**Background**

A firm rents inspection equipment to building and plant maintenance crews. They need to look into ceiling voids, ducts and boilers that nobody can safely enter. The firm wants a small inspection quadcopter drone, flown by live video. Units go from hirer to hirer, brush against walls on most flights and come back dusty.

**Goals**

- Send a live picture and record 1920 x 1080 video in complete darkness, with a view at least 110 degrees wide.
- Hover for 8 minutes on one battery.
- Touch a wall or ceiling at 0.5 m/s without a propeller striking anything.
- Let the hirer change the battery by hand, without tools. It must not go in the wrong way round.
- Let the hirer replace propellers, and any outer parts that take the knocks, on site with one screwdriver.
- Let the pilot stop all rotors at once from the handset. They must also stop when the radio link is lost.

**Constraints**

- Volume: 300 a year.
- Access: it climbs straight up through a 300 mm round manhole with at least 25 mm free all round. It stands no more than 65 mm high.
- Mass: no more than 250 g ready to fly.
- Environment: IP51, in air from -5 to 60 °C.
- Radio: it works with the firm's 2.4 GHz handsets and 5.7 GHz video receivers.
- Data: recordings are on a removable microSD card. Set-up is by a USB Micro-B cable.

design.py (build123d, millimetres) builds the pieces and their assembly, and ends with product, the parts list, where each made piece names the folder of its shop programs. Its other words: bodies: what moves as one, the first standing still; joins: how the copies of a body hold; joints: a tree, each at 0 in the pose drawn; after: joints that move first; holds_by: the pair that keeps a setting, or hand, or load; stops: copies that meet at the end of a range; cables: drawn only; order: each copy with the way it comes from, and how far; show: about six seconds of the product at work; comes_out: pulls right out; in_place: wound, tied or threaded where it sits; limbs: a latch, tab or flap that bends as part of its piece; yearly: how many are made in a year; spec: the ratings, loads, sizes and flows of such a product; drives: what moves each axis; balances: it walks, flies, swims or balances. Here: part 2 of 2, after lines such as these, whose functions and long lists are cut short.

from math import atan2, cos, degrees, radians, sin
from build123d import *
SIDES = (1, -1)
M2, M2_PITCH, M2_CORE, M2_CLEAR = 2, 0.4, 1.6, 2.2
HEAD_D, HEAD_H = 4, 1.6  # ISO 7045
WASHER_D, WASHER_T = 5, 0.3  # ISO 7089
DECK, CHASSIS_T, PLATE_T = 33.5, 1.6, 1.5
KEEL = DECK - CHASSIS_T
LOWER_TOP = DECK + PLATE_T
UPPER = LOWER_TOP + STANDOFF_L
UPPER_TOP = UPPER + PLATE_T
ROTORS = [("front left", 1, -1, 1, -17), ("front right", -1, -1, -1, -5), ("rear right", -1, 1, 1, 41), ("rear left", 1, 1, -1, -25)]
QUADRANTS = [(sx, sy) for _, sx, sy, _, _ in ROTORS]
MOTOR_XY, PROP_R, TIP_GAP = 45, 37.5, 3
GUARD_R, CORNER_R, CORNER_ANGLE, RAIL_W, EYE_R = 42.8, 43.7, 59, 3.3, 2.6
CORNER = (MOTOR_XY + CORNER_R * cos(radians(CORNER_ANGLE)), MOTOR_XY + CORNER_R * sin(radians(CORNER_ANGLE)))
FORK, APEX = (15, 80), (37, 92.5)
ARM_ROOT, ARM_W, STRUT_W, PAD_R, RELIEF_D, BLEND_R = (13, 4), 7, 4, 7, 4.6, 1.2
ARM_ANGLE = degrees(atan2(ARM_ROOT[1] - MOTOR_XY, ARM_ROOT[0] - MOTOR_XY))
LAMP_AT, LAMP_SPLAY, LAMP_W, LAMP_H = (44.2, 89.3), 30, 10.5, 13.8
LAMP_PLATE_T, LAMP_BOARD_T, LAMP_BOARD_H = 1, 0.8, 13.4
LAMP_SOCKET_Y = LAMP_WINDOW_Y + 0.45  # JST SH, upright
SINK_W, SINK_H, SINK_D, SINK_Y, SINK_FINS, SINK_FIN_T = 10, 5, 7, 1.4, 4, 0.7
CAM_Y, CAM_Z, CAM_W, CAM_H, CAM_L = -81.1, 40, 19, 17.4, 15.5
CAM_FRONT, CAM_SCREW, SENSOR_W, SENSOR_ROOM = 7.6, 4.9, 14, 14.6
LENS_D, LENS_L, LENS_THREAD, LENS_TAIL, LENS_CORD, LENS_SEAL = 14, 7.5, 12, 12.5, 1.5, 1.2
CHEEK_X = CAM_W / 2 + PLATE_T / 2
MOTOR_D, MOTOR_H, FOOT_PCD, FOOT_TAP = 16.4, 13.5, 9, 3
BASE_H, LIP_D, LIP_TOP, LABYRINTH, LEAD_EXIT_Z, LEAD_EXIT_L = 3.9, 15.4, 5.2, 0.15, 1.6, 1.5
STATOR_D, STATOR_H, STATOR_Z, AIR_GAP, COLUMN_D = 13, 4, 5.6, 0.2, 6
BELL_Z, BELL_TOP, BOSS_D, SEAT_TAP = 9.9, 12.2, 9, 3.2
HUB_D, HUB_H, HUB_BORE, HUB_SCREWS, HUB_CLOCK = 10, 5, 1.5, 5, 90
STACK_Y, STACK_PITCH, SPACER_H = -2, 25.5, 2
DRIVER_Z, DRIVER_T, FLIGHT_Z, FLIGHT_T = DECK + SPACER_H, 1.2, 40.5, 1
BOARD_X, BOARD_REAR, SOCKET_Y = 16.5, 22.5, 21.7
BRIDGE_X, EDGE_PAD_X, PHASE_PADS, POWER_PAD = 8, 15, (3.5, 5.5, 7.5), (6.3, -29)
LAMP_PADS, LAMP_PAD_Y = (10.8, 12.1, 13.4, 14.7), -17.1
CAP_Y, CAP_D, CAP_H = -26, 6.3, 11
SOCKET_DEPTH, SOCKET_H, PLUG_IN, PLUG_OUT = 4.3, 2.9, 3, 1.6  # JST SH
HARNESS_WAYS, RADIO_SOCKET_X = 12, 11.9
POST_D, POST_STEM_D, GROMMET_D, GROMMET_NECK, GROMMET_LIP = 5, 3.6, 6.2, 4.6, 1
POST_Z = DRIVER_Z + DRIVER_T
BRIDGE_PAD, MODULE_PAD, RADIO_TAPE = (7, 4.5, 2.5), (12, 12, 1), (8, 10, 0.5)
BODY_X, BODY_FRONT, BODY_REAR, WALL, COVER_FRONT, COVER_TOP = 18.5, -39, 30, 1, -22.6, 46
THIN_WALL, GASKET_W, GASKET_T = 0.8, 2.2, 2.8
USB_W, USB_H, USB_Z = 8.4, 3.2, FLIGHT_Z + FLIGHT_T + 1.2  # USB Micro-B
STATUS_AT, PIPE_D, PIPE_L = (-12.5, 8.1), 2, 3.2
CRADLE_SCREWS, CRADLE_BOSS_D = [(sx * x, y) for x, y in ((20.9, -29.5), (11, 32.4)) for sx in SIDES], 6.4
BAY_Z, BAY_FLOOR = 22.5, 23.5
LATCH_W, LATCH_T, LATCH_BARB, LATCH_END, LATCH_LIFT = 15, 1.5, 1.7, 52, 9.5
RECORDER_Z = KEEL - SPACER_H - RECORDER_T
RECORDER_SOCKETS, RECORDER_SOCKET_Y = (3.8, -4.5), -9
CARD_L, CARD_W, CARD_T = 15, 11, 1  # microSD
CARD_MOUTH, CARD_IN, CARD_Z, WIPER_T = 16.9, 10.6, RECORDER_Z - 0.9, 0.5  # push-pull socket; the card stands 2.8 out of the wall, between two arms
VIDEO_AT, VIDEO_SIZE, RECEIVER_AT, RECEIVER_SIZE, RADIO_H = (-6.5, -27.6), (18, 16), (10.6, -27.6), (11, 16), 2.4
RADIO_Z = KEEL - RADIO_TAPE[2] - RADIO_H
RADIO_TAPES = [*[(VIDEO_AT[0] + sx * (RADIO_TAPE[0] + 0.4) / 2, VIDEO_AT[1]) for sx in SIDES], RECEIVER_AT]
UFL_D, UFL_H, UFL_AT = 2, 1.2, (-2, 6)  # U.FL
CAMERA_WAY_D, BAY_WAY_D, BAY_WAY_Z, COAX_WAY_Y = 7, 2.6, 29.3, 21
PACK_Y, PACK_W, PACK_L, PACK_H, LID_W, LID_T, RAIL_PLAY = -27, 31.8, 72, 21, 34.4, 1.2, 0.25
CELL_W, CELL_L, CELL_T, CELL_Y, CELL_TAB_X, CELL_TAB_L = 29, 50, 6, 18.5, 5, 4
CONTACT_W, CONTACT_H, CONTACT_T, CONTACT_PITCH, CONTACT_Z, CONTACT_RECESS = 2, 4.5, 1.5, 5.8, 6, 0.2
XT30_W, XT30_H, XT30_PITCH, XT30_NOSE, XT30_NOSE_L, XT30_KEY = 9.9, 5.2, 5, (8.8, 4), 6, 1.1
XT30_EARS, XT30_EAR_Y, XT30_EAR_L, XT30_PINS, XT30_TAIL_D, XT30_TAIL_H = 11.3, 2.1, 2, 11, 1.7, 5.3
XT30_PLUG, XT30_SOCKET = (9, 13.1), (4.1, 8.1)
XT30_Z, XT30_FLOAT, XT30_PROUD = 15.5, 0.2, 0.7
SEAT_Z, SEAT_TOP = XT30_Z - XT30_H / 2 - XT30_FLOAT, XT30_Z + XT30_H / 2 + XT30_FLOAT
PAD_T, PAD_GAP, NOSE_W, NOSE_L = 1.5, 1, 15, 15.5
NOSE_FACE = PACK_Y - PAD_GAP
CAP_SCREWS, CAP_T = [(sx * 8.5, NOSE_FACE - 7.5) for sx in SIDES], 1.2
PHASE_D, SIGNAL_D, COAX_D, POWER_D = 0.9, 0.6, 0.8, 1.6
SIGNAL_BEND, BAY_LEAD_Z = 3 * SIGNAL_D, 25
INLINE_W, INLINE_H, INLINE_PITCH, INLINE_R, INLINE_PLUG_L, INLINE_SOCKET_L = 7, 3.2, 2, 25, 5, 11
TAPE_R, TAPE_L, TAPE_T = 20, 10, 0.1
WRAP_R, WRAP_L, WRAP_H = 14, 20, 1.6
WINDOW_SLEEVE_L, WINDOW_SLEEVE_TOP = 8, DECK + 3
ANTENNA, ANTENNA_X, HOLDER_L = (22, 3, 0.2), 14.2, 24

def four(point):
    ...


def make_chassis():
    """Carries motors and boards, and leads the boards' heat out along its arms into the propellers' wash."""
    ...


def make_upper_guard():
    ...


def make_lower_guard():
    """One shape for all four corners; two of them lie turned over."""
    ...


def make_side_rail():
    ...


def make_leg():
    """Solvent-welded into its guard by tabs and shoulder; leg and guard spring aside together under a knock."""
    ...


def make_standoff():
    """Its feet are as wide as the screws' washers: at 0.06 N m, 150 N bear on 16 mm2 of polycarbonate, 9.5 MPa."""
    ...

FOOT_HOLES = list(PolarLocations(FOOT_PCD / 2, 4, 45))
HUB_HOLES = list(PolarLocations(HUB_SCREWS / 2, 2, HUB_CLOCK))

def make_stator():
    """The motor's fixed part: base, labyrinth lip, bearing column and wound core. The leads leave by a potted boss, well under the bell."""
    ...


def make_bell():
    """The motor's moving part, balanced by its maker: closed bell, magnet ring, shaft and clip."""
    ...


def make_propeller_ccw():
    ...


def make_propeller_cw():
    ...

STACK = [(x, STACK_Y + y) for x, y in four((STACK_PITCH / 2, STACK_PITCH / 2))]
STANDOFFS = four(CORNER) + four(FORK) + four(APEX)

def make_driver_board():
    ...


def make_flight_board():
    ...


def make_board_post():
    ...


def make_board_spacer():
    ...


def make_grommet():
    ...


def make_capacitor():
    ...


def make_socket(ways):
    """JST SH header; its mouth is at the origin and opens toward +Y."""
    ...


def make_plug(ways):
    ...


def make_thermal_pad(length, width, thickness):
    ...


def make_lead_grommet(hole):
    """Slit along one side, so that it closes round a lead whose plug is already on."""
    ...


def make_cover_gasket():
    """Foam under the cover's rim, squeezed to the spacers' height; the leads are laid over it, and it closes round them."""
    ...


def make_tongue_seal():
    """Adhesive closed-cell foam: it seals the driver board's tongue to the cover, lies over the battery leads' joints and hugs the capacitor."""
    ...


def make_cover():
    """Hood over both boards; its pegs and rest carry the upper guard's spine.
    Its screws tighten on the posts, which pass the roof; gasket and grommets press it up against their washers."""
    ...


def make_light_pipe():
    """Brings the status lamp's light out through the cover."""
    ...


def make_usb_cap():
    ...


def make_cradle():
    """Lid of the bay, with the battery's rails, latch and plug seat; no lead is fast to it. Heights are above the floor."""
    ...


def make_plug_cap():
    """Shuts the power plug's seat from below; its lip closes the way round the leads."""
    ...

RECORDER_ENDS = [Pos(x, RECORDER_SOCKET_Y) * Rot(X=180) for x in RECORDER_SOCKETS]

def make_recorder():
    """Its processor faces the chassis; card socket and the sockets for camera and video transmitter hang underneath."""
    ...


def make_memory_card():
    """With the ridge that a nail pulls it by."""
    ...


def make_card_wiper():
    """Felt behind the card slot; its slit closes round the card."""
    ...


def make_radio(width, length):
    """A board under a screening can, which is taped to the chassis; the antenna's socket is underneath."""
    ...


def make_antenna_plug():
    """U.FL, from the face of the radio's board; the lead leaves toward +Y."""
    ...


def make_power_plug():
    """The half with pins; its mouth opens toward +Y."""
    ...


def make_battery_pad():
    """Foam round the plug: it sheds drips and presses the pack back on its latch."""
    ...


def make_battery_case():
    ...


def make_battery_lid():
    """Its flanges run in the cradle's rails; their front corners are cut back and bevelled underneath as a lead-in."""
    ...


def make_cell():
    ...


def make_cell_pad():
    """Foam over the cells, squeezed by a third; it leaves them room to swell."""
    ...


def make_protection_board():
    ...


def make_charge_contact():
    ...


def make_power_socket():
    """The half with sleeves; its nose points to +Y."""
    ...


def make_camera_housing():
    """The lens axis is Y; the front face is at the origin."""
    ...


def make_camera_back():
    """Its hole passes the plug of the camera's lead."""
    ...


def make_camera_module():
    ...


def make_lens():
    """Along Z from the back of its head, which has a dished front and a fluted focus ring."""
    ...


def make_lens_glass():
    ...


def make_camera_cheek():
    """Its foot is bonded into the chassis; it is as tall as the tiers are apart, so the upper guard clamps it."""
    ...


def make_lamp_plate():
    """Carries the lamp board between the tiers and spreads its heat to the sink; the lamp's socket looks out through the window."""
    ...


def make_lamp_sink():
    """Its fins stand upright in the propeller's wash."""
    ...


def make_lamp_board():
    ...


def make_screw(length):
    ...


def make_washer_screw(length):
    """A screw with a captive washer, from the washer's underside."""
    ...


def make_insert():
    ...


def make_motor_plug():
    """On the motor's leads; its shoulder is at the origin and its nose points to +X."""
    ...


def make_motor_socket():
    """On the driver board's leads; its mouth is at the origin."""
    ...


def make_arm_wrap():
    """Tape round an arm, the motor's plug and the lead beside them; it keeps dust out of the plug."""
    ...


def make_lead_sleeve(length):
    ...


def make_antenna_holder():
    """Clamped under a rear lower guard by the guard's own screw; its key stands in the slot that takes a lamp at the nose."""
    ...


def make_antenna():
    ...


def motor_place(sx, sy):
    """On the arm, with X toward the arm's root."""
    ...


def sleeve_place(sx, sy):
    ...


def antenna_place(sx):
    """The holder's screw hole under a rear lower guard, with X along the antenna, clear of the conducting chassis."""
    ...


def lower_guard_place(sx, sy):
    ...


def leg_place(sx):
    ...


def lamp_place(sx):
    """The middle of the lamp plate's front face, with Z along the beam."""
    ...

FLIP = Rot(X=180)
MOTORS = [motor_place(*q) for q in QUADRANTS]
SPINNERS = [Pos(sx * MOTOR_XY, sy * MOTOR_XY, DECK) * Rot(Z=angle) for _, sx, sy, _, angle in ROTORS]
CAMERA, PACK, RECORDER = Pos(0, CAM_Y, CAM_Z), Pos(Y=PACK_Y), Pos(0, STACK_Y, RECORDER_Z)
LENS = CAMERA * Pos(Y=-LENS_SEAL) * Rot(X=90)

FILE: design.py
CAMERA_SIDES = [CAMERA * Pos(sx * CAM_W / 2, CAM_SCREW) * Rot(Y=sx * 90) for sx in SIDES]
HARNESS_ENDS = [Pos(0, STACK_Y + SOCKET_Y, z) for z in (POST_Z, FLIGHT_Z + FLIGHT_T)]
RADIO_ENDS = [Pos(sx * RADIO_SOCKET_X, STACK_Y + SOCKET_Y, FLIGHT_Z + FLIGHT_T) for sx in SIDES]
LAMP_ENDS = [lamp_place(sx) * Pos(0, LAMP_SOCKET_Y - SOCKET_H / 2, -SOCKET_DEPTH) * Rot(X=-90) for sx in SIDES]
ANTENNA_ENDS = [Pos(*at, RADIO_Z) * Pos(UFL_AT) for at in (VIDEO_AT, RECEIVER_AT)]
CAMERA_WAY, BAY_WAY = [Pos(at) * Rot(X=-90) * Rot(Z=-90) for at in ((0, CAM_Y + CAM_L, CAM_Z), (RECORDER_SOCKETS[0], BODY_FRONT, BAY_WAY_Z))]
PROTECTION_Y, PLUGS_Y = PACK_Y + CONTACT_RECESS + CONTACT_T, STACK_Y + SOCKET_Y + PLUG_OUT
ABOVE, BELOW, AHEAD, BEHIND = [0, 0, 1], [0, 0, -1], [0, -1, 0], [0, 1, 0]


# ---------------------------------------------------------------- leads: rows of a point and the direction there

COLOURS = ["red", "black", "white", "yellow"]
BESIDE_ARM = -(ARM_W + COAX_D) / 2


def lead(d, colour, rows, body="frame", sx=1, sy=1):
    def mirrored(v):
        x, y, z = v
        return [round(sx * x, 2), round(sy * y, 2), round(z, 2)]
    return {"d": d, "finish": f"{colour} rubber", "through": [[body, mirrored(point), mirrored(Vector(way).normalized())] for point, way in rows]}


def straight(d, colour, a, b, body="frame"):
    way = Vector(b) - Vector(a)
    return lead(d, colour, [(a, way), (b, way)], body)


def from_motor(angle, radius, aside, z, turn=0):
    """A point on a ray from the motor of the quadrant +X +Y, heading along that ray or turned from it."""
    place = Pos(MOTOR_XY, MOTOR_XY) * Rot(Z=angle) * Pos(radius, aside, z)
    return tuple(place.position), (cos(radians(angle + turn)), sin(radians(angle + turn)), 0)


def along_arm(z, lane):
    """Out under the wrap on the arm's inboard side, round the motor's base and through the sleeve on the outrigger."""
    return [*[from_motor(ARM_ANGLE, r, BESIDE_ARM, z, 180) for r in (TAPE_R + TAPE_L, TAPE_R)],
            *[from_motor(ARM_ANGLE - a, MOTOR_D / 2 + 0.6, 0, max(z, DECK + COAX_D / 2), -90) for a in (65, 115)],
            *[from_motor(CORNER_ANGLE, r, lane, DECK + WRAP_H / 2) for r in (WRAP_R, WRAP_R + WRAP_L)]]


def phase_leads(sx, sy):
    """From the motor to its plug, and from the socket to the driver board."""
    leads, z = [], DECK + INLINE_H / 2
    for k, pad in zip((1, 0, -1), PHASE_PADS):
        leads += [[from_motor(ARM_ANGLE, LIP_D / 2 + LEAD_EXIT_L, 1.2 * k, DECK + LEAD_EXIT_Z), from_motor(ARM_ANGLE, INLINE_R - INLINE_PLUG_L, k * INLINE_PITCH, z)],
                  [from_motor(ARM_ANGLE, INLINE_R + INLINE_SOCKET_L, k * INLINE_PITCH, z), ((EDGE_PAD_X, pad + sy * STACK_Y, DRIVER_Z - PHASE_D / 2), (-1, -0.8, 0))]]
    return [lead(PHASE_D, "black", rows, sx=sx, sy=sy) for rows in leads]


def lamp_leads(sx):
    beam = Vector(sin(radians(LAMP_SPLAY)), cos(radians(LAMP_SPLAY)))
    across, turn_r, z = Vector(beam.Y, -beam.X), 3.5, LOWER_TOP + LAMP_H / 2 + LAMP_SOCKET_Y
    plug = Vector(*LAMP_AT, z) - beam * (SOCKET_DEPTH + PLUG_OUT - LAMP_PLATE_T / 2)
    leads = []
    for k, (pad, colour) in enumerate(zip(LAMP_PADS, COLOURS[::-sx])):
        lane, y, under_board = 1.5 - k, -STACK_Y - LAMP_PAD_Y, DRIVER_Z - SIGNAL_D / 2
        bow = plug + across * turn_r - Vector(0, turn_r + lane)
        leads.append(lead(SIGNAL_D, colour, [
            ((pad, y, under_board), (1, 0.55 * (k < 3), 0)), ((BODY_X - THIN_WALL / 2, y + 0.75 * (3 - k), under_board), (1, 0.15, 0)),
            *along_arm(DECK + 2.4 - 0.65 * k, SIGNAL_D * lane), from_motor(CORNER_ANGLE + 7, WRAP_R + WRAP_L + 3.6 - SIGNAL_D * lane, 0, DECK + 1.6, 100),
            (bow, (-1, 0, 0)), (plug - across * lane, beam)], sx=sx, sy=-1))
    return leads


def antenna_lead(sx, end):
    x, y, z = (end * Pos(0, 3, -UFL_H - 0.2)).position
    holder, notch_z = antenna_place(1), KEEL - COAX_D / 2 - 0.05
    # Off the outrigger, down beside the holder and under it to the antenna, so that the guard lifts away
    ends = [(27.8, -3, WRAP_H / 2), (19, -2.7, -1.9), (11, 0, -WALL - ANTENNA[2] - COAX_D / 2)]
    return lead(COAX_D, "black", [((abs(x), y, z), BEHIND), *[((abs(x), at, BAY_LEAD_Z + 1), BEHIND) for at in (-9, 9)],
                                  *[((at, COAX_WAY_Y, notch_z), (1, 0, 0)) for at in (BODY_X - WALL, BODY_X + 1)], *along_arm(KEEL + COAX_D / 2, 0),
                                  from_motor(CORNER_ANGLE, WRAP_R + WRAP_L + 2.25, 1, DECK + WRAP_H / 2, 48),
                                  *[((holder * Pos(at)).position, -holder.x_axis.direction) for at in ends]], sx=sx)


def signal_leads():
    y, r = PLUGS_Y, SIGNAL_BEND
    low, high, dip = POST_Z + SOCKET_H / 2, FLIGHT_Z + FLIGHT_T + SOCKET_H / 2, KEEL - 2
    # The harness is 33 long and hangs in a loop, so that the flight board floats on its grommets
    harness = [lead(SIGNAL_D, COLOURS[k] if k < 4 else "white", [
        ((x, y, low), BEHIND), ((x, y + r, low - r), BELOW), ((x, y + r, dip), BELOW), ((x, y + 2 * r, dip - r), BEHIND), ((x, y + 3 * r, dip), ABOVE),
        ((x, y + 3 * r, high - r), ABOVE), ((x, y + 2 * r, high), AHEAD), ((x, y, high), AHEAD)])
        for k in range(HARNESS_WAYS) for x in [(HARNESS_WAYS - 1) / 2 - k]]
    pad = (VIDEO_AT[1] + 2, RADIO_Z - SIGNAL_D / 2)
    radios = [lead(SIGNAL_D, COLOURS[k], [((x, y, high), BEHIND), ((x, y + r, high - r), BELOW),
                                          *[((close, y + r, z), BELOW) for z in (WINDOW_SLEEVE_TOP, BAY_LEAD_Z + r)],
                                          *[((close, at, BAY_LEAD_Z), AHEAD) for at in (y, STACK[0][1])], ((x, *pad), AHEAD)])
              for sx in SIDES for k in range(4) for x, close in [[sx * RADIO_SOCKET_X + (1.5 - k) * pitch for pitch in (1, SIGNAL_D)]]]
    plug = (STACK_Y + RECORDER_SOCKET_Y - PLUG_OUT, RECORDER_Z - SOCKET_H / 2)
    video = [lead(SIGNAL_D, COLOURS[k], [((x, *plug), AHEAD), ((x, *pad), AHEAD)]) for k in range(4) for x in [RECORDER_SOCKETS[1] + 1.5 - k]]
    camera_way = [(0, CAM_Y + CAM_FRONT + 6, CAM_Z), (0, CAM_Y + CAM_L + 3, CAM_Z), *[(RECORDER_SOCKETS[0], at, BAY_WAY_Z) for at in (BODY_FRONT - 1, VIDEO_AT[1])]]
    camera = [lead(SIGNAL_D, COLOURS[k], [*[((x + core.position.X, at, z + core.position.Y), BEHIND) for x, at, z in camera_way],
                                          ((RECORDER_SOCKETS[0] + 1.5 - k, *plug), BEHIND)])
              for k, core in enumerate(sorted(PolarLocations(0.45, 4, -30), key=lambda core: -core.position.X))]
    return [*harness, *radios, *video, *camera]


def power_leads():
    tab_y, board_y, tail_y = CELL_Y - CELL_L / 2 - CELL_TAB_L, PROTECTION_Y + 2, PACK_Y - XT30_PROUD + XT30_SOCKET[1] + XT30_TAIL_D / 2
    tab_z = [THIN_WALL + (k + 0.5) * CELL_T for k in range(3)]
    # The pigtail loops up through the camera fork, so that the plug lifts out of its seat with the leads on
    front, r, top = NOSE_FACE - NOSE_L - 0.5, 3 * POWER_D + 0.2, DRIVER_Z - POWER_D / 2
    feed = [lead(POWER_D, colour, [((XT30_PITCH / 2, NOSE_FACE - XT30_PLUG[1] - XT30_TAIL_D / 2, XT30_Z), AHEAD), ((XT30_PITCH / 2, front, XT30_Z), AHEAD),
                                   ((3.2, front - r, XT30_Z + r), (0.15, 0, 1)), ((4.8, front - r, top - r), (0.15, 0, 1)), ((5.8, front, top), (0.1, 1, 0)),
                                   ((POWER_PAD[0], STACK_Y + POWER_PAD[1], top), BEHIND)], sx=sx)
            for sx, colour in ((-1, "red"), (1, "black"))]
    links = [straight(POWER_D, "grey", (sx * CELL_TAB_X, tab_y + 2, a + 0.15), (sx * CELL_TAB_X, tab_y + 2, b - 0.15), "battery")
             for sx, a, b in ((-1, *tab_z[:2]), (1, *tab_z[1:]))]
    balance = [straight(SIGNAL_D, "white", (x, tab_y, z), (1.2 * x, board_y, pad), "battery") for x, z, pad in zip((-7, 7.5, -7.5), tab_z, (4, 8, 8))]
    plus = straight(POWER_D, "red", (-CELL_TAB_X, tab_y, tab_z[2]), (-XT30_PITCH / 2, tail_y, XT30_Z), "battery")
    minus = straight(POWER_D, "black", (CELL_TAB_X + 1, tab_y, tab_z[0]), (CELL_TAB_X + 1, board_y, tab_z[0]), "battery")
    switched = lead(POWER_D, "black", [*[((XT30_PITCH / 2, y, XT30_Z - 2 * r), BEHIND) for y in (board_y, tail_y)],
                                       ((XT30_PITCH / 2, tail_y + r, XT30_Z - r), ABOVE), ((XT30_PITCH / 2, tail_y, XT30_Z), AHEAD)], "battery")
    return [*feed, *links, *balance, plus, minus, switched]


if __name__ == "__main__":
    stator, bell, ccw, cw = make_stator(), make_bell(), make_propeller_ccw(), make_propeller_cw()
    lower_guard, side_rail, leg, standoff, cheek = make_lower_guard(), make_side_rail(), make_leg(), make_standoff(), make_camera_cheek()
    post, spacer, grommet, insert = make_board_post(), make_board_spacer(), make_grommet(), make_insert()
    lamp_plate, lamp_board, lamp_sink, cell, contact = make_lamp_plate(), make_lamp_board(), make_lamp_sink(), make_cell(), make_charge_contact()
    motor_plug, motor_socket, arm_wrap, lead_sleeve = make_motor_plug(), make_motor_socket(), make_arm_wrap(), make_lead_sleeve(WRAP_L)
    antenna, antenna_plug, window_sleeve = make_antenna(), make_antenna_plug(), make_lead_sleeve(WINDOW_SLEEVE_L)
    antenna_holder = make_antenna_holder()
    harness_socket, harness_plug, socket_4, plug_4 = make_socket(HARNESS_WAYS), make_plug(HARNESS_WAYS), make_socket(4), make_plug(4)
    screw_4, screw_6, screw_12, washer_screw, cover_screw = make_screw(4), make_screw(6), make_screw(12), make_washer_screw(6), make_washer_screw(4)
    bridge_pad, radio_tape = make_thermal_pad(*BRIDGE_PAD), make_thermal_pad(*RADIO_TAPE)
    assembly = Compound(children=[
        Pos(Z=KEEL) * make_chassis(),  # Chassis-1
        Pos(Z=UPPER) * make_upper_guard(),  # Upper guard-1
        *[lower_guard_place(*q) * lower_guard for q in QUADRANTS],  # Lower guard
        *[Rot(Z=a) * Pos(MOTOR_XY, 0, UPPER_TOP) * side_rail for a in (0, 180)],  # Side rail
        *[leg_place(sx) * leg for sx in SIDES],  # Leg
        *[Pos(x, y, LOWER_TOP) * standoff for x, y in STANDOFFS],  # Standoff
        *[Pos(x, y, KEEL) * FLIP * screw_6 for x, y in four(CORNER) + four(FORK)],  # Chassis screw
        *[Pos(x, y, UPPER_TOP + CHASSIS_T) * washer_screw for x, y in four(CORNER)],  # Rail screw
        *[Pos(x, y, UPPER_TOP) * washer_screw for x, y in four(FORK) + four(APEX)],  # Upper guard screw
        *[Pos(x, y, DECK - (y > 0) * WALL) * FLIP * washer_screw for x, y in four(APEX)],  # Lower guard screw
        *[m * stator for m in MOTORS],  # Motor stator
        *[s * bell for s in SPINNERS],  # Rotor bell
        *[m * hole * Pos(Z=-CHASSIS_T) * FLIP * screw_4 for m in MOTORS for hole in FOOT_HOLES],  # Motor screw
        *[m * Pos(X=INLINE_R) * motor_plug for m in MOTORS],  # Motor plug
        *[m * Pos(X=INLINE_R) * motor_socket for m in MOTORS],  # Motor socket
        *[s * Pos(Z=MOTOR_H) * ccw for s in SPINNERS[0::2]],  # Propeller CCW
        *[s * Pos(Z=MOTOR_H) * cw for s in SPINNERS[1::2]],  # Propeller CW
        *[s * hole * Pos(Z=MOTOR_H + HUB_H - HEAD_H) * screw_6 for s in SPINNERS for hole in HUB_HOLES],  # Hub screw
        *[Pos(x, y, z) * spacer for z in (DECK, KEEL - SPACER_H) for x, y in STACK],  # Board spacer
        *[Pos(x, STACK_Y + y, DECK) * bridge_pad for x, y in four((BRIDGE_X, PHASE_PADS[1]))],  # Bridge thermal pad
        Pos(0, STACK_Y, KEEL) * FLIP * make_thermal_pad(*MODULE_PAD),  # Module thermal pad-1
        *[Pos(x, y, KEEL) * FLIP * radio_tape for x, y in RADIO_TAPES],  # Radio thermal tape
        CAMERA_WAY * make_lead_grommet(CAMERA_WAY_D),  # Camera lead grommet-1
        BAY_WAY * make_lead_grommet(BAY_WAY_D),  # Bay lead grommet-1
        Pos(Z=DECK) * make_cover_gasket(),  # Cover gasket-1
        Pos(Z=POST_Z) * make_tongue_seal(),  # Tongue seal-1
        Pos(0, STACK_Y, DRIVER_Z) * make_driver_board(),  # Driver board-1
        Pos(0, STACK_Y + CAP_Y, POST_Z) * make_capacitor(),  # Capacitor-1
        *[Pos(x, y, POST_Z) * post for x, y in STACK],  # Board post
        *[Pos(x, y, RECORDER_Z) * FLIP * screw_12 for x, y in STACK],  # Stack screw
        *[Pos(x, y, FLIGHT_Z - GROMMET_LIP) * grommet for x, y in STACK],  # Grommet
        Pos(0, STACK_Y, FLIGHT_Z) * make_flight_board(),  # Flight board-1
        *[end * harness_socket for end in HARNESS_ENDS],  # Harness socket
        *[end * harness_plug for end in HARNESS_ENDS],  # Harness plug
        *[end * socket_4 for end in RADIO_ENDS],  # Radio socket
        *[end * plug_4 for end in RADIO_ENDS],  # Radio plug
        *[Plane((sx * RADIO_SOCKET_X, PLUGS_Y + SIGNAL_BEND, WINDOW_SLEEVE_TOP), BELOW, BEHIND).location * window_sleeve for sx in SIDES],  # Radio lead sleeve
        Pos(Z=DECK) * make_cover(),  # Electronics cover-1
        *[Pos(x, y, COVER_TOP) * cover_screw for x, y in STACK],  # Cover screw
        Pos(BODY_X, STACK_Y, USB_Z) * make_usb_cap(),  # USB cap-1
        Pos(0, STACK_Y, COVER_TOP) * Pos(STATUS_AT) * make_light_pipe(),  # Light pipe-1
        Location() * make_cradle(),  # Battery cradle-1
        *[Pos(x, y, KEEL) * insert for x, y in CRADLE_SCREWS],  # Cradle insert
        *[Pos(x, y, DECK) * screw_4 for x, y in CRADLE_SCREWS],  # Cradle screw
        RECORDER * make_recorder(),  # Recorder-1
        *[RECORDER * end * plug_4 for end in RECORDER_ENDS],  # Recorder plug
        Pos(CARD_MOUTH - CARD_IN + CARD_L / 2, 0, CARD_Z) * make_memory_card(),  # Memory card-1
        Plane.YZ.offset(BODY_X - WALL - WIPER_T).location * Pos(0, CARD_Z) * make_card_wiper(),  # Card wiper-1
        Pos(*VIDEO_AT, RADIO_Z) * make_radio(*VIDEO_SIZE),  # Video transmitter-1
        Pos(*RECEIVER_AT, RADIO_Z) * make_radio(*RECEIVER_SIZE),  # Receiver-1
        *[end * antenna_plug for end in ANTENNA_ENDS],  # Antenna plug
        Pos(0, NOSE_FACE, XT30_Z) * make_power_plug(),  # Power plug-1
        Pos(Z=SEAT_Z) * make_plug_cap(),  # Plug cap-1
        *[Pos(x, y, SEAT_Z) * FLIP * insert for x, y in CAP_SCREWS],  # Cap insert
        *[Pos(x, y, SEAT_Z - CAP_T) * FLIP * screw_4 for x, y in CAP_SCREWS],  # Cap screw
        Pos(0, NOSE_FACE + PAD_T, SEAT_Z) * Rot(X=90) * make_battery_pad(),  # Battery pad-1
        PACK * make_battery_case(),  # Battery case-1
        PACK * Pos(Z=PACK_H) * make_battery_lid(),  # Battery lid-1
        *[Pos(0, CELL_Y, THIN_WALL + k * CELL_T) * cell for k in range(3)],  # Cell
        Pos(0, CELL_Y, THIN_WALL + 3 * CELL_T) * make_cell_pad(),  # Cell pad-1
        Pos(0, PROTECTION_Y, THIN_WALL) * make_protection_board(),  # Protection board-1
        *[Pos((k - 1.5) * CONTACT_PITCH, PROTECTION_Y, CONTACT_Z) * Rot(X=90) * contact for k in range(4)],  # Charge contact
        PACK * Pos(0, -XT30_PROUD, XT30_Z) * Rot(Z=180) * make_power_socket(),  # Power socket-1
        CAMERA * make_camera_housing(),  # Camera housing-1
        CAMERA * Pos(Y=CAM_L) * make_camera_back(),  # Camera back-1
        CAMERA * Pos(Y=CAM_FRONT) * make_camera_module(),  # Camera module-1
        LENS * make_lens(),  # Lens barrel-1
        LENS * Pos(Z=LENS_L - 1) * make_lens_glass(),  # Lens glass-1
        LENS * Pos(Z=-LENS_SEAL / 2) * Torus((LENS_THREAD + LENS_CORD) / 2, LENS_CORD / 2),  # Lens O-ring-1
        *[side * insert for side in CAMERA_SIDES],  # Camera insert
        *[Plane.YZ.offset(sx * CHEEK_X - PLATE_T / 2).location * cheek for sx in SIDES],  # Camera cheek
        *[side * Pos(Z=PLATE_T) * screw_4 for side in CAMERA_SIDES],  # Camera screw
        *[lamp_place(sx) * Pos(Z=-LAMP_PLATE_T) * lamp_plate for sx in SIDES],  # Lamp plate
        *[lamp_place(sx) * lamp_board for sx in SIDES],  # Lamp board
        *[lamp_place(sx) * Pos(0, SINK_Y, -LAMP_PLATE_T) * FLIP * lamp_sink for sx in SIDES],  # Lamp heat sink
        *[end * socket_4 for end in LAMP_ENDS],  # Lamp socket
        *[end * plug_4 for end in LAMP_ENDS],  # Lamp plug
        *[motor_place(sx, sy) * Pos(TAPE_R, -sx * sy * COAX_D / 2) * arm_wrap for sx, sy in QUADRANTS],  # Arm wrap
        *[sleeve_place(*q) * lead_sleeve for q in QUADRANTS],  # Lead sleeve
        *[antenna_place(sx) * antenna_holder for sx, _ in QUADRANTS[2:]],  # Antenna holder
        *[antenna_place(sx) * Pos(ANTENNA_X, 0, -WALL) * FLIP * antenna for sx, _ in QUADRANTS[2:]],  # Antenna
    ])


# ---------------------------------------------------------------- product

YELLOW, CARBON, NYLON, ANODISED = "#e2b53a plastic", "#26262a plastic", "#1c1c1e plastic", "#1b1b1d anodised"
FRAME_SHEET = "aluminium 7075-T6"
LAMINATE = "phenolic laminate"
MOTOR = "dust-proof brushless outrunner motor 1304, balanced, 4200 rpm/V, 11.1 V 30 W, 55 W peak, sensorless"
LENS_NAME = "M12 x 0.5 wide-angle lens, 131 degrees"
PROPELLERS = ["Propeller CCW-1", "Propeller CW-1", "Propeller CCW-2", "Propeller CW-2"]


def copies(name, count, group=1):
    """The names in one group of a piece's copies."""
    return [f"{name}-{(group - 1) * count + k + 1}" for k in range(count)]


def made(folder, material, finish, **more):
    return {"folder": folder, "material": material, "finish": finish, **more}


def bought(name, material, finish, grams, **more):
    return {"bought": name, "material": material, "finish": finish, "grams": grams, **more}


def tapped(holes, start, end):
    return [{"male": False, "d": M2, "pitch": M2_PITCH, **{key: [round(hole.position.X, 3), round(hole.position.Y, 3), z] for key, z in (("from", start), ("to", end))}}
            for hole in holes]


def put(names, way=None, travel=30):
    step = {"put": [names] if isinstance(names, str) else names}
    return {**step, "from": list(way), "travel": travel} if way else step


def lower_guard_steps(n):
    steps = [put(f"Lower guard-{n}"), put(f"Standoff-{8 + n}", ABOVE), put(f"Lower guard screw-{n}", BELOW)]
    if n <= 2:
        beam = lamp_place(SIDES[n - 1]).z_axis.direction
        steps += [put(f"Leg-{n}", BELOW),
                  {"group": f"lamp {n}", "steps": [put(f"Lamp board-{n}"), *[put(f"Lamp {name}-{n}", -beam) for name in ("socket", "plate", "heat sink")]]},
                  put(f"@lamp {n}", ABOVE)]
    else:
        steps[2:2] = [{"group": f"antenna {n - 2}", "steps": [put(f"Antenna holder-{n - 2}"), put(f"Antenna-{n - 2}", BELOW)]},
                      put(f"@antenna {n - 2}", BELOW)]
    return [{"group": f"lower guard {n}", "steps": steps}, put(f"@lower guard {n}", ABOVE, 60),
            put([f"Standoff-{n}", f"Standoff-{4 + n}"], ABOVE), put([f"Chassis screw-{n}", f"Chassis screw-{4 + n}"], BELOW)]


def spin(turns, seconds, **more):
    return {"move": {f"{name} rotor": sense * 360 * t for (name, _, _, sense, _), t in zip(ROTORS, turns)}, "seconds": seconds, **more}


product = {
    "name": "Confined-space inspection quadcopter drone",
    "yearly": 300,
    "pieces": {
        "Chassis": made("chassis", FRAME_SHEET, ANODISED),
        "Upper guard": made("upper_guard", "PC", YELLOW),
        "Lower guard": made("lower_guard", "PC", YELLOW),
        "Side rail": made("side_rail", FRAME_SHEET, ANODISED),
        "Leg": made("leg", "PC", "#4f484b plastic"),
        "Standoff": made("standoff", "aluminium 6061-T6", ANODISED),
        "Driver board": made("driver_board", "FR4", "black plastic"),
        "Flight board": made("flight_board", "FR4", "green plastic"),
        "Board post": made("board_post", "aluminium 6061-T6", "aluminium"),
        "Electronics cover": made("cover", "PA12", NYLON),
        "Cover gasket": made("cover_gasket", "foam", "black foam"),
        "Tongue seal": made("tongue_seal", "foam", "black foam"),
        "Card wiper": made("card_wiper", "felt", "black felt"),
        "Battery cradle": made("cradle", "PA12", NYLON),
        "Plug cap": made("plug_cap", "PA12", NYLON),
        "Battery pad": made("battery_pad", "foam", "black foam"),
        "Battery case": made("battery_case", "PA12", NYLON),
        "Battery lid": made("battery_lid", "PA12", NYLON),
        "Cell pad": made("cell_pad", "foam", "black foam"),
        "Camera housing": made("camera_housing", "PA12", NYLON),
        "Camera back": made("camera_back", "PA12", NYLON),
        "Antenna holder": made("antenna_holder", "PA12", NYLON),
        "Camera cheek": made("camera_cheek", LAMINATE, CARBON),
        "Lamp plate": made("lamp_plate", "aluminium 5052-H32", "aluminium"),
        "Lamp board": made("lamp_board", "FR4", "#85777a plastic"),
        "Motor stator": bought(MOTOR, "aluminium", ANODISED, 4.7, threads=tapped(FOOT_HOLES, 0, FOOT_TAP)),
        "Rotor bell": bought(MOTOR, "steel", "blackened steel", 3.8, threads=tapped(HUB_HOLES, MOTOR_H, MOTOR_H - SEAT_TAP)),
        **{f"Propeller {hand}": bought(f"three-blade propeller 75 x 46, T-mount, balanced, {hand}", "PC", "white plastic", 1.5) for hand in ("CCW", "CW")},
        # Every screw has a nylon locking patch, as liquid thread lock cracks polycarbonate; those that clamp plastics take 0.06 N m
        **{name: {"bought": "ISO7045 M2x4"} for name in ("Camera screw", "Motor screw", "Cradle screw", "Cap screw")},
        **{name: {"bought": "ISO7045 M2x6"} for name in ("Chassis screw", "Hub screw")},
        "Stack screw": {"bought": "ISO7045 M2x12"},
        **{name: bought(f"pan head screw with captive washer M2 x {length}, ISO 10644", "steel", "zinc steel", grams,
                        threads=[{"male": True, "d": M2, "pitch": M2_PITCH, "from": [0, 0, 0], "to": [0, 0, WASHER_T - length]}])
           for name, length, grams in (("Upper guard screw", 6, 0.25), ("Lower guard screw", 6, 0.25), ("Rail screw", 6, 0.25), ("Cover screw", 4, 0.21))},
        **{name: {"bought": "INSERT M2x3"} for name in ("Cradle insert", "Cap insert", "Camera insert")},
        "Board spacer": bought("nylon spacer 2.2 x 4 x 2", "PA6", "black plastic", 0.02),
        "Grommet": bought("silicone damping grommet for a 4.6 hole", "silicone", "blue rubber", 0.05),
        "Bridge thermal pad": bought("insulating gap pad 6 W/mK, 7 x 4.5 x 2.5", "silicone", "grey rubber", 0.24),
        "Module thermal pad": bought("insulating gap pad 6 W/mK, 12 x 12 x 1", "silicone", "grey rubber", 0.44),
        "Radio thermal tape": bought("double-sided thermal adhesive tape 1.5 W/mK, 8 x 10 x 0.5", "acrylic", "white plastic", 0.06),
        "Lamp heat sink": bought("extruded aluminium heat sink 10 x 5 x 7", "aluminium", ANODISED, 0.36),
        "Camera lead grommet": bought("slit cable grommet for a 7 hole in 1 sheet", "silicone", "black rubber", 0.12),
        "Bay lead grommet": bought("slit cable grommet for a 2.6 hole in 1 sheet", "silicone", "black rubber", 0.03),
        "Capacitor": bought("low-ESR capacitor 220 uF 25 V, 6.3 x 11", "aluminium", "#c8323c plastic", 0.5),
        "Harness socket": bought("JST SH connector, header SM12B-SRSS-TB", "PA6", "ivory plastic", 0.18),
        "Harness plug": bought("JST SH connector SHR-12V-S with crimp terminals", "PA6", "white plastic", 0.07),
        "Radio socket": bought("JST SH connector, header SM04B-SRSS-TB", "PA6", "ivory plastic", 0.08),
        "Lamp socket": bought("JST SH connector, upright header BM04B-SRSS-TB", "PA6", "ivory plastic", 0.08),
        **{f"{name} plug": bought("JST SH connector SHR-04V-S with crimp terminals", "PA6", "white plastic", 0.03) for name in ("Radio", "Recorder", "Lamp")},
        "Motor plug": bought("keyed three-way in-line connector, 2 mm pitch, 5 A, plug", "PA6", "black plastic", 0.15),
        "Motor socket": bought("keyed three-way in-line connector, 2 mm pitch, 5 A, socket", "PA6", "black plastic", 0.2),
        "Antenna plug": bought("U.FL connector, plug for 0.81 coaxial cable", "brass", "gold", 0.04),
        "USB cap": bought("silicone dust cap, Micro-B size", "silicone", "black rubber", 0.07),
        "Light pipe": bought("headed light pipe 2 x 3.2", "PC", "clear", 0.02),
        "Recorder": bought("1080p video recorder module 33 x 33, 5 V 0.4 A", "FR4", "green plastic", 4),
        "Memory card": bought("microSD card", "ABS", "black plastic", 0.25),
        "Video transmitter": bought("5.7 GHz video transmitter module, 5 V 0.3 A", "FR4", "nickel", 1.6),
        "Receiver": bought("2.4 GHz radio receiver module, 5 V 0.1 A", "FR4", "nickel", 0.7),
        "Antenna": bought("self-adhesive film antenna 2.4 / 5.7 GHz on 0.81 coaxial cable", "polyimide", "#d9a032 plastic", 0.1),
        "Power plug": bought("XT30 connector XT30PW-M, male, right-angle, 15 A, 30 A peak", "PA6", "black plastic", 1.2),
        "Power socket": bought("XT30 connector XT30PW-F, female, right-angle, 15 A, 30 A peak", "PA6", "black plastic", 1.1),
        "Cell": bought("lithium-polymer pouch cell 602950, 3.7 V 0.65 Ah 60C", "lithium polymer", "aluminium", 15),
        "Protection board": bought("3S protection and balance board 30 A with thermistor and fused charge taps", "FR4", "green plastic", 1.2),
        "Charge contact": bought("nickel-plated charging contact pad 2 x 4.5 x 1.5", "brass", "nickel", 0.1),
        "Camera module": bought("camera module 14 x 14, 1/2.8 type 1920 x 1080, M12 holder", "FR4", "black plastic", 1.5,
                                threads=[{"male": False, "d": LENS_THREAD, "pitch": 0.5, "from": [0, 0, 0], "to": [0, 4.8, 0]}]),
        "Lens barrel": bought(LENS_NAME, "PC", "black plastic", 3,
                              threads=[{"male": True, "d": LENS_THREAD, "pitch": 0.5, "from": [0, 0, -2], "to": [0, 0, -LENS_TAIL]}]),
        "Lens glass": bought(LENS_NAME, "glass", "clear", 0.1),
        "Lens O-ring": {"bought": "ORING 12x1.5"},
        "Arm wrap": bought(f"polyimide adhesive tape {TAPE_L} wide", "polyimide", "#c98f4e plastic", 0.04, flexible=True),
        # The sleeves are threaded on their leads before the plugs are crimped, and shrunk in place
        "Lead sleeve": bought("heat-shrink sleeve 2.4 x 20", "PVC", "#cf7f4e plastic", 0.04),
        "Radio lead sleeve": bought("heat-shrink sleeve 2.4 x 8, silicone rubber", "silicone", "black rubber", 0.02),
    },
    "bodies": {
        "frame": ["Chassis-1"],
        **{f"{name} rotor": [f"Rotor bell-{n}", PROPELLERS[n - 1], *copies("Hub screw", 2, n)] for n, (name, *_) in enumerate(ROTORS, 1)},
        "battery": ["Battery case-1", "Battery lid-1", "Cell pad-1", "Protection board-1", "Power socket-1", *copies("Cell", 3), *copies("Charge contact", 4)],
    },
    "joins": [
        *[[f"{a}-{n}", f"{b}-{n}", "glue"] for n in (1, 2)
          for a, b in (("Leg", "Lower guard"), ("Lamp plate", "Lower guard"), ("Lamp board", "Lamp plate"), ("Lamp heat sink", "Lamp plate"))],
        *[[c, "Chassis-1", "glue"] for c in ("Cover gasket-1", *copies("Camera cheek", 2), *copies("Lead sleeve", 4), *copies("Arm wrap", 4))],
        *[[f"Motor socket-{n}", f"Arm wrap-{n}", "glue"] for n in (1, 2, 3, 4)],
        # Plugs and the memory card are held by their sockets' spring contacts, and pull out by hand
        *[[c, "Recorder-1", "press"] for c in ("Memory card-1", *copies("Recorder plug", 2))],
        *[[f"{name} plug-{n + 1}", f"{name} socket-{n + 1}", "press"] for name, count in (("Harness", 2), ("Radio", 2), ("Lamp", 2), ("Motor", 4)) for n in range(count)],
        ["Antenna plug-1", "Video transmitter-1", "press"], ["Antenna plug-2", "Receiver-1", "press"],
        *[[c, "Driver board-1", "solder"] for c in ("Capacitor-1", "Harness socket-1")],
        *[[c, "Flight board-1", "solder"] for c in ("Harness socket-2", *copies("Radio socket", 2))],
        *[[f"Lamp socket-{n}", f"Lamp board-{n}", "solder"] for n in (1, 2)],
        # The inserts are knurled and set hot
        *[[c, "Camera housing-1", "press"] for c in copies("Camera insert", 2)],
        *[[c, "Battery cradle-1", "press"] for c in copies("Cradle insert", 4) + copies("Cap insert", 2)],
        *[[c, "Battery cradle-1", "glue"] for c in ("Battery pad-1", "Card wiper-1")],
        ["USB cap-1", "Electronics cover-1", "press"], ["Light pipe-1", "Electronics cover-1", "glue"],
        ["Antenna-1", "Antenna holder-1", "glue"], ["Antenna-2", "Antenna holder-2", "glue"], ["Tongue seal-1", "Driver board-1", "glue"],
        # The gap pads stick by their own tack and are then squeezed
        *[[c, "Chassis-1", "glue"] for c in ("Module thermal pad-1", *copies("Bridge thermal pad", 4), *copies("Radio thermal tape", 3))],
        *[[f"{radio}-1", tape, "glue"] for radio, tape in zip(("Video transmitter", "Video transmitter", "Receiver"), copies("Radio thermal tape", 3))],
        *[[c, "Battery case-1", "glue"] for c in ("Cell-1", "Protection board-1", "Power socket-1", "Battery lid-1")],
        ["Cell-2", "Cell-1", "glue"], ["Cell-3", "Cell-2", "glue"], ["Cell pad-1", "Cell-3", "glue"],
        *[[c, "Protection board-1", "solder"] for c in copies("Charge contact", 4)],
        *[[c, "Camera housing-1", "glue"] for c in ("Camera module-1", "Camera back-1")], ["Lens glass-1", "Lens barrel-1", "glue"],
    ],

    "joints": [
        *[{"name": f"{name} rotor", "type": "hinge", "on": "frame", "moves": f"{name} rotor", "at": [sx * MOTOR_XY, sy * MOTOR_XY, DECK + STATOR_Z], "axis": ABOVE}
          for name, sx, sy, _, _ in ROTORS],
        {"name": "battery", "type": "slide", "on": "frame", "moves": "battery", "at": [0, 0, PACK_H], "axis": BEHIND, "range": [0, 80],
         "comes_out": True, "after": {"latch": LATCH_LIFT}, "holds_by": ["latch", "Battery lid-1"]},
    ],
    "limbs": [{"name": "latch", "of": "Battery cradle-1", "box": [[-LATCH_W / 2 - 0.1, BODY_REAR + 0.2, BAY_Z - 2], [LATCH_W / 2 + 0.1, LATCH_END + 1, KEEL - 1]],
               "at": [0, BODY_REAR + 0.2, BAY_Z + 0.6], "axis": [1, 0, 0], "range": [0, LATCH_LIFT]}],
    "stops": [{"joint": "latch", "at": LATCH_LIFT, "between": ["latch", "Chassis-1"]}],
    # Direct drive: 2.3 mN m an ampere, 28,000 rpm at most
    "drives": [{"joint": f"{name} rotor", "by": [f"Motor stator-{n}", f"Rotor bell-{n}"], "rated": 0.006, "peak": 0.011, "speed": 168000, "brake": False}
               for n, (name, *_) in enumerate(ROTORS, 1)],
    "balances": True,
    # Pack rail, 11.1 V, 4 A hovering and 20 A at most: three cells (39 A), protection board (30 A), XT30 pair (30 A peak), 20 AWG pigtail, driver board J1.
    # 5 V, 2 A: step-down converter on the flight board, fed by a 1 A fuse and the twelve-way harness; for receiver, video transmitter, recorder and camera.
    # 3.3 V, 0.6 A: regulator on the flight board, for processor, inertial sensor and barometer; the driver board has a small one for its I2C switch.
    # USB, 5 V, 0.05 A: feeds only the flight board's 3.3 V regulator, by a diode; a second diode keeps it off the 5 V rail.
    # Motors 1 to 4, 4.8 A peak: bridges U1 to U4 (8 A) of the driver board, three 26 AWG leads and a keyed 5 A plug on each arm. No brake, no encoder.
    # All four are wired alike; DIR is strapped high on U2 and U4, which turn clockwise. Speed and faults come from back-EMF, chip by chip through the I2C switch.
    # Lamps, 170 mA each: step-down drivers U6 and U7, each behind its own fuse; four wires along each front arm and outrigger to a plug on the lamp.
    # The lamp's thermistor dims its driver when hot, and the processor holds the lamps at a quarter until the rotors run.
    # Camera: 5 V, ground and a data pair to a plug on the recorder, four wires on to the video transmitter, four from there to the flight board.
    # Receiver: four wires to the flight board. Each antenna's coaxial lead runs along a rear outrigger and arm to a U.FL plug on its radio.
    # Stop: the pilot's disarm switch, or a lost link, releases the line DRVOFF, which shuts all four bridges.
    "cables": [
        *[c for q in QUADRANTS for c in phase_leads(*q)], *[c for sx in SIDES for c in lamp_leads(sx)],
        *[antenna_lead(sx, end) for sx, end in zip((-1, 1), ANTENNA_ENDS)], *signal_leads(), *power_leads(),
    ],
    # Boards, radios, camera and antennas come with their leads soldered on; all are plugged in the open, and cradle and cover close last.
    "order": [
        put("Chassis-1"),
        *[step for n in (1, 2, 3, 4) for step in (put([f"Motor stator-{n}", f"Rotor bell-{n}"], ABOVE), put(copies("Motor screw", 4, n), BELOW))],
        put([*copies("Board spacer", 4), *copies("Bridge thermal pad", 4), "Cover gasket-1"], ABOVE),
        {"group": "driver", "steps": [put("Driver board-1"), put(["Capacitor-1", "Harness socket-1"], ABOVE), put("Tongue seal-1", ABOVE)]},
        put("@driver", ABOVE), put(copies("Board post", 4), ABOVE),
        put([*copies("Board spacer", 4, 2), "Module thermal pad-1", *copies("Radio thermal tape", 3)], BELOW),
        put(["Recorder-1", "Video transmitter-1", "Receiver-1"], BELOW), put(copies("Stack screw", 4), BELOW),
        put(copies("Motor socket", 4), ABOVE), *[put(f"Motor plug-{n}", -m.x_axis.direction, 7) for n, m in enumerate(MOTORS, 1)],
        {"group": "flight controller", "steps": [
            put("Flight board-1"), put(["Harness socket-2", *copies("Radio socket", 2)], ABOVE), put(copies("Grommet", 4), ABOVE)]},
        put("@flight controller", ABOVE), put(copies("Radio lead sleeve", 2), ABOVE), put(copies("Harness plug", 2) + copies("Radio plug", 2), BEHIND),
        *[step for n in (1, 2, 3, 4) for step in lower_guard_steps(n)],
        *[put(f"Lamp plug-{n}", end.y_axis.direction, 8) for n, end in enumerate(LAMP_ENDS, 1)],
        put(copies("Lead sleeve", 4), ABOVE), {"put": copies("Arm wrap", 4), "in_place": "wound"},
        {"group": "camera", "steps": [
            put("Camera housing-1"), *[put(f"Camera insert-{n}", [sx, 0, 0]) for n, sx in enumerate(SIDES, 1)], put("Camera module-1", BEHIND),
            put("Lens O-ring-1", AHEAD), put(["Lens barrel-1", "Lens glass-1"], AHEAD), put("Camera back-1", BEHIND), put("Camera lead grommet-1", BEHIND),
            *[put(f"Camera {name}-{n}", [sx, 0, 0]) for n, sx in enumerate(SIDES, 1) for name in ("cheek", "screw")]]},
        put("@camera", ABOVE), put(copies("Recorder plug", 2), AHEAD, 6), put(copies("Antenna plug", 2), BELOW),
        {"group": "cradle", "steps": [
            put("Battery cradle-1"), put(copies("Cradle insert", 4), ABOVE), put(copies("Cap insert", 2), BELOW),
            put(["Card wiper-1", "Bay lead grommet-1"], ABOVE), put("Battery pad-1", BEHIND, 90)]},
        put("@cradle", BELOW), put(copies("Cradle screw", 4), ABOVE),
        put("Power plug-1", BELOW), put("Plug cap-1", BELOW), put(copies("Cap screw", 2), BELOW), put("Memory card-1", [1, 0, 0]),
        put("Electronics cover-1", ABOVE), put(copies("Cover screw", 4), ABOVE), put("USB cap-1", [1, 0, 0]), put("Light pipe-1", ABOVE),
        put("Upper guard-1", ABOVE), put(copies("Upper guard screw", 8), ABOVE), put(copies("Side rail", 2), ABOVE), put(copies("Rail screw", 4), ABOVE),
        put(PROPELLERS, ABOVE), put(copies("Hub screw", 8), ABOVE),
        {"group": "protection", "steps": [put("Protection board-1"), put(copies("Charge contact", 4), AHEAD)]},
        {"group": "pack", "steps": [
            put("Battery case-1"), {"put": ["@protection"], "path": [[0, 11, 0], [0, 0, 30]]},
            *[put(c, ABOVE) for c in ("Power socket-1", *copies("Cell", 3), "Cell pad-1", "Battery lid-1")]]},
        put("@pack", BEHIND, 90),
    ],
    "show": [spin((1, 1, 1, 1), 1), {"light": True, "seconds": 0.2}, spin((6, 6, 6, 6), 1.5, steady=True),
             spin((12, 9, 12, 9), 1.5, steady=True), spin((16, 13, 18, 15), 1.5, steady=True)],
    # Foam, felt and grommets shut the housings, the motors have a labyrinth, and all three kinds of board are varnished
    "spec": {"grams": 200, "size": [179, 191, 54], "volts": 11.1, "watts": 45, "run_hours": 0.133, "ip": 51, "celsius": [-5, 60], "rpm": 28000},
}
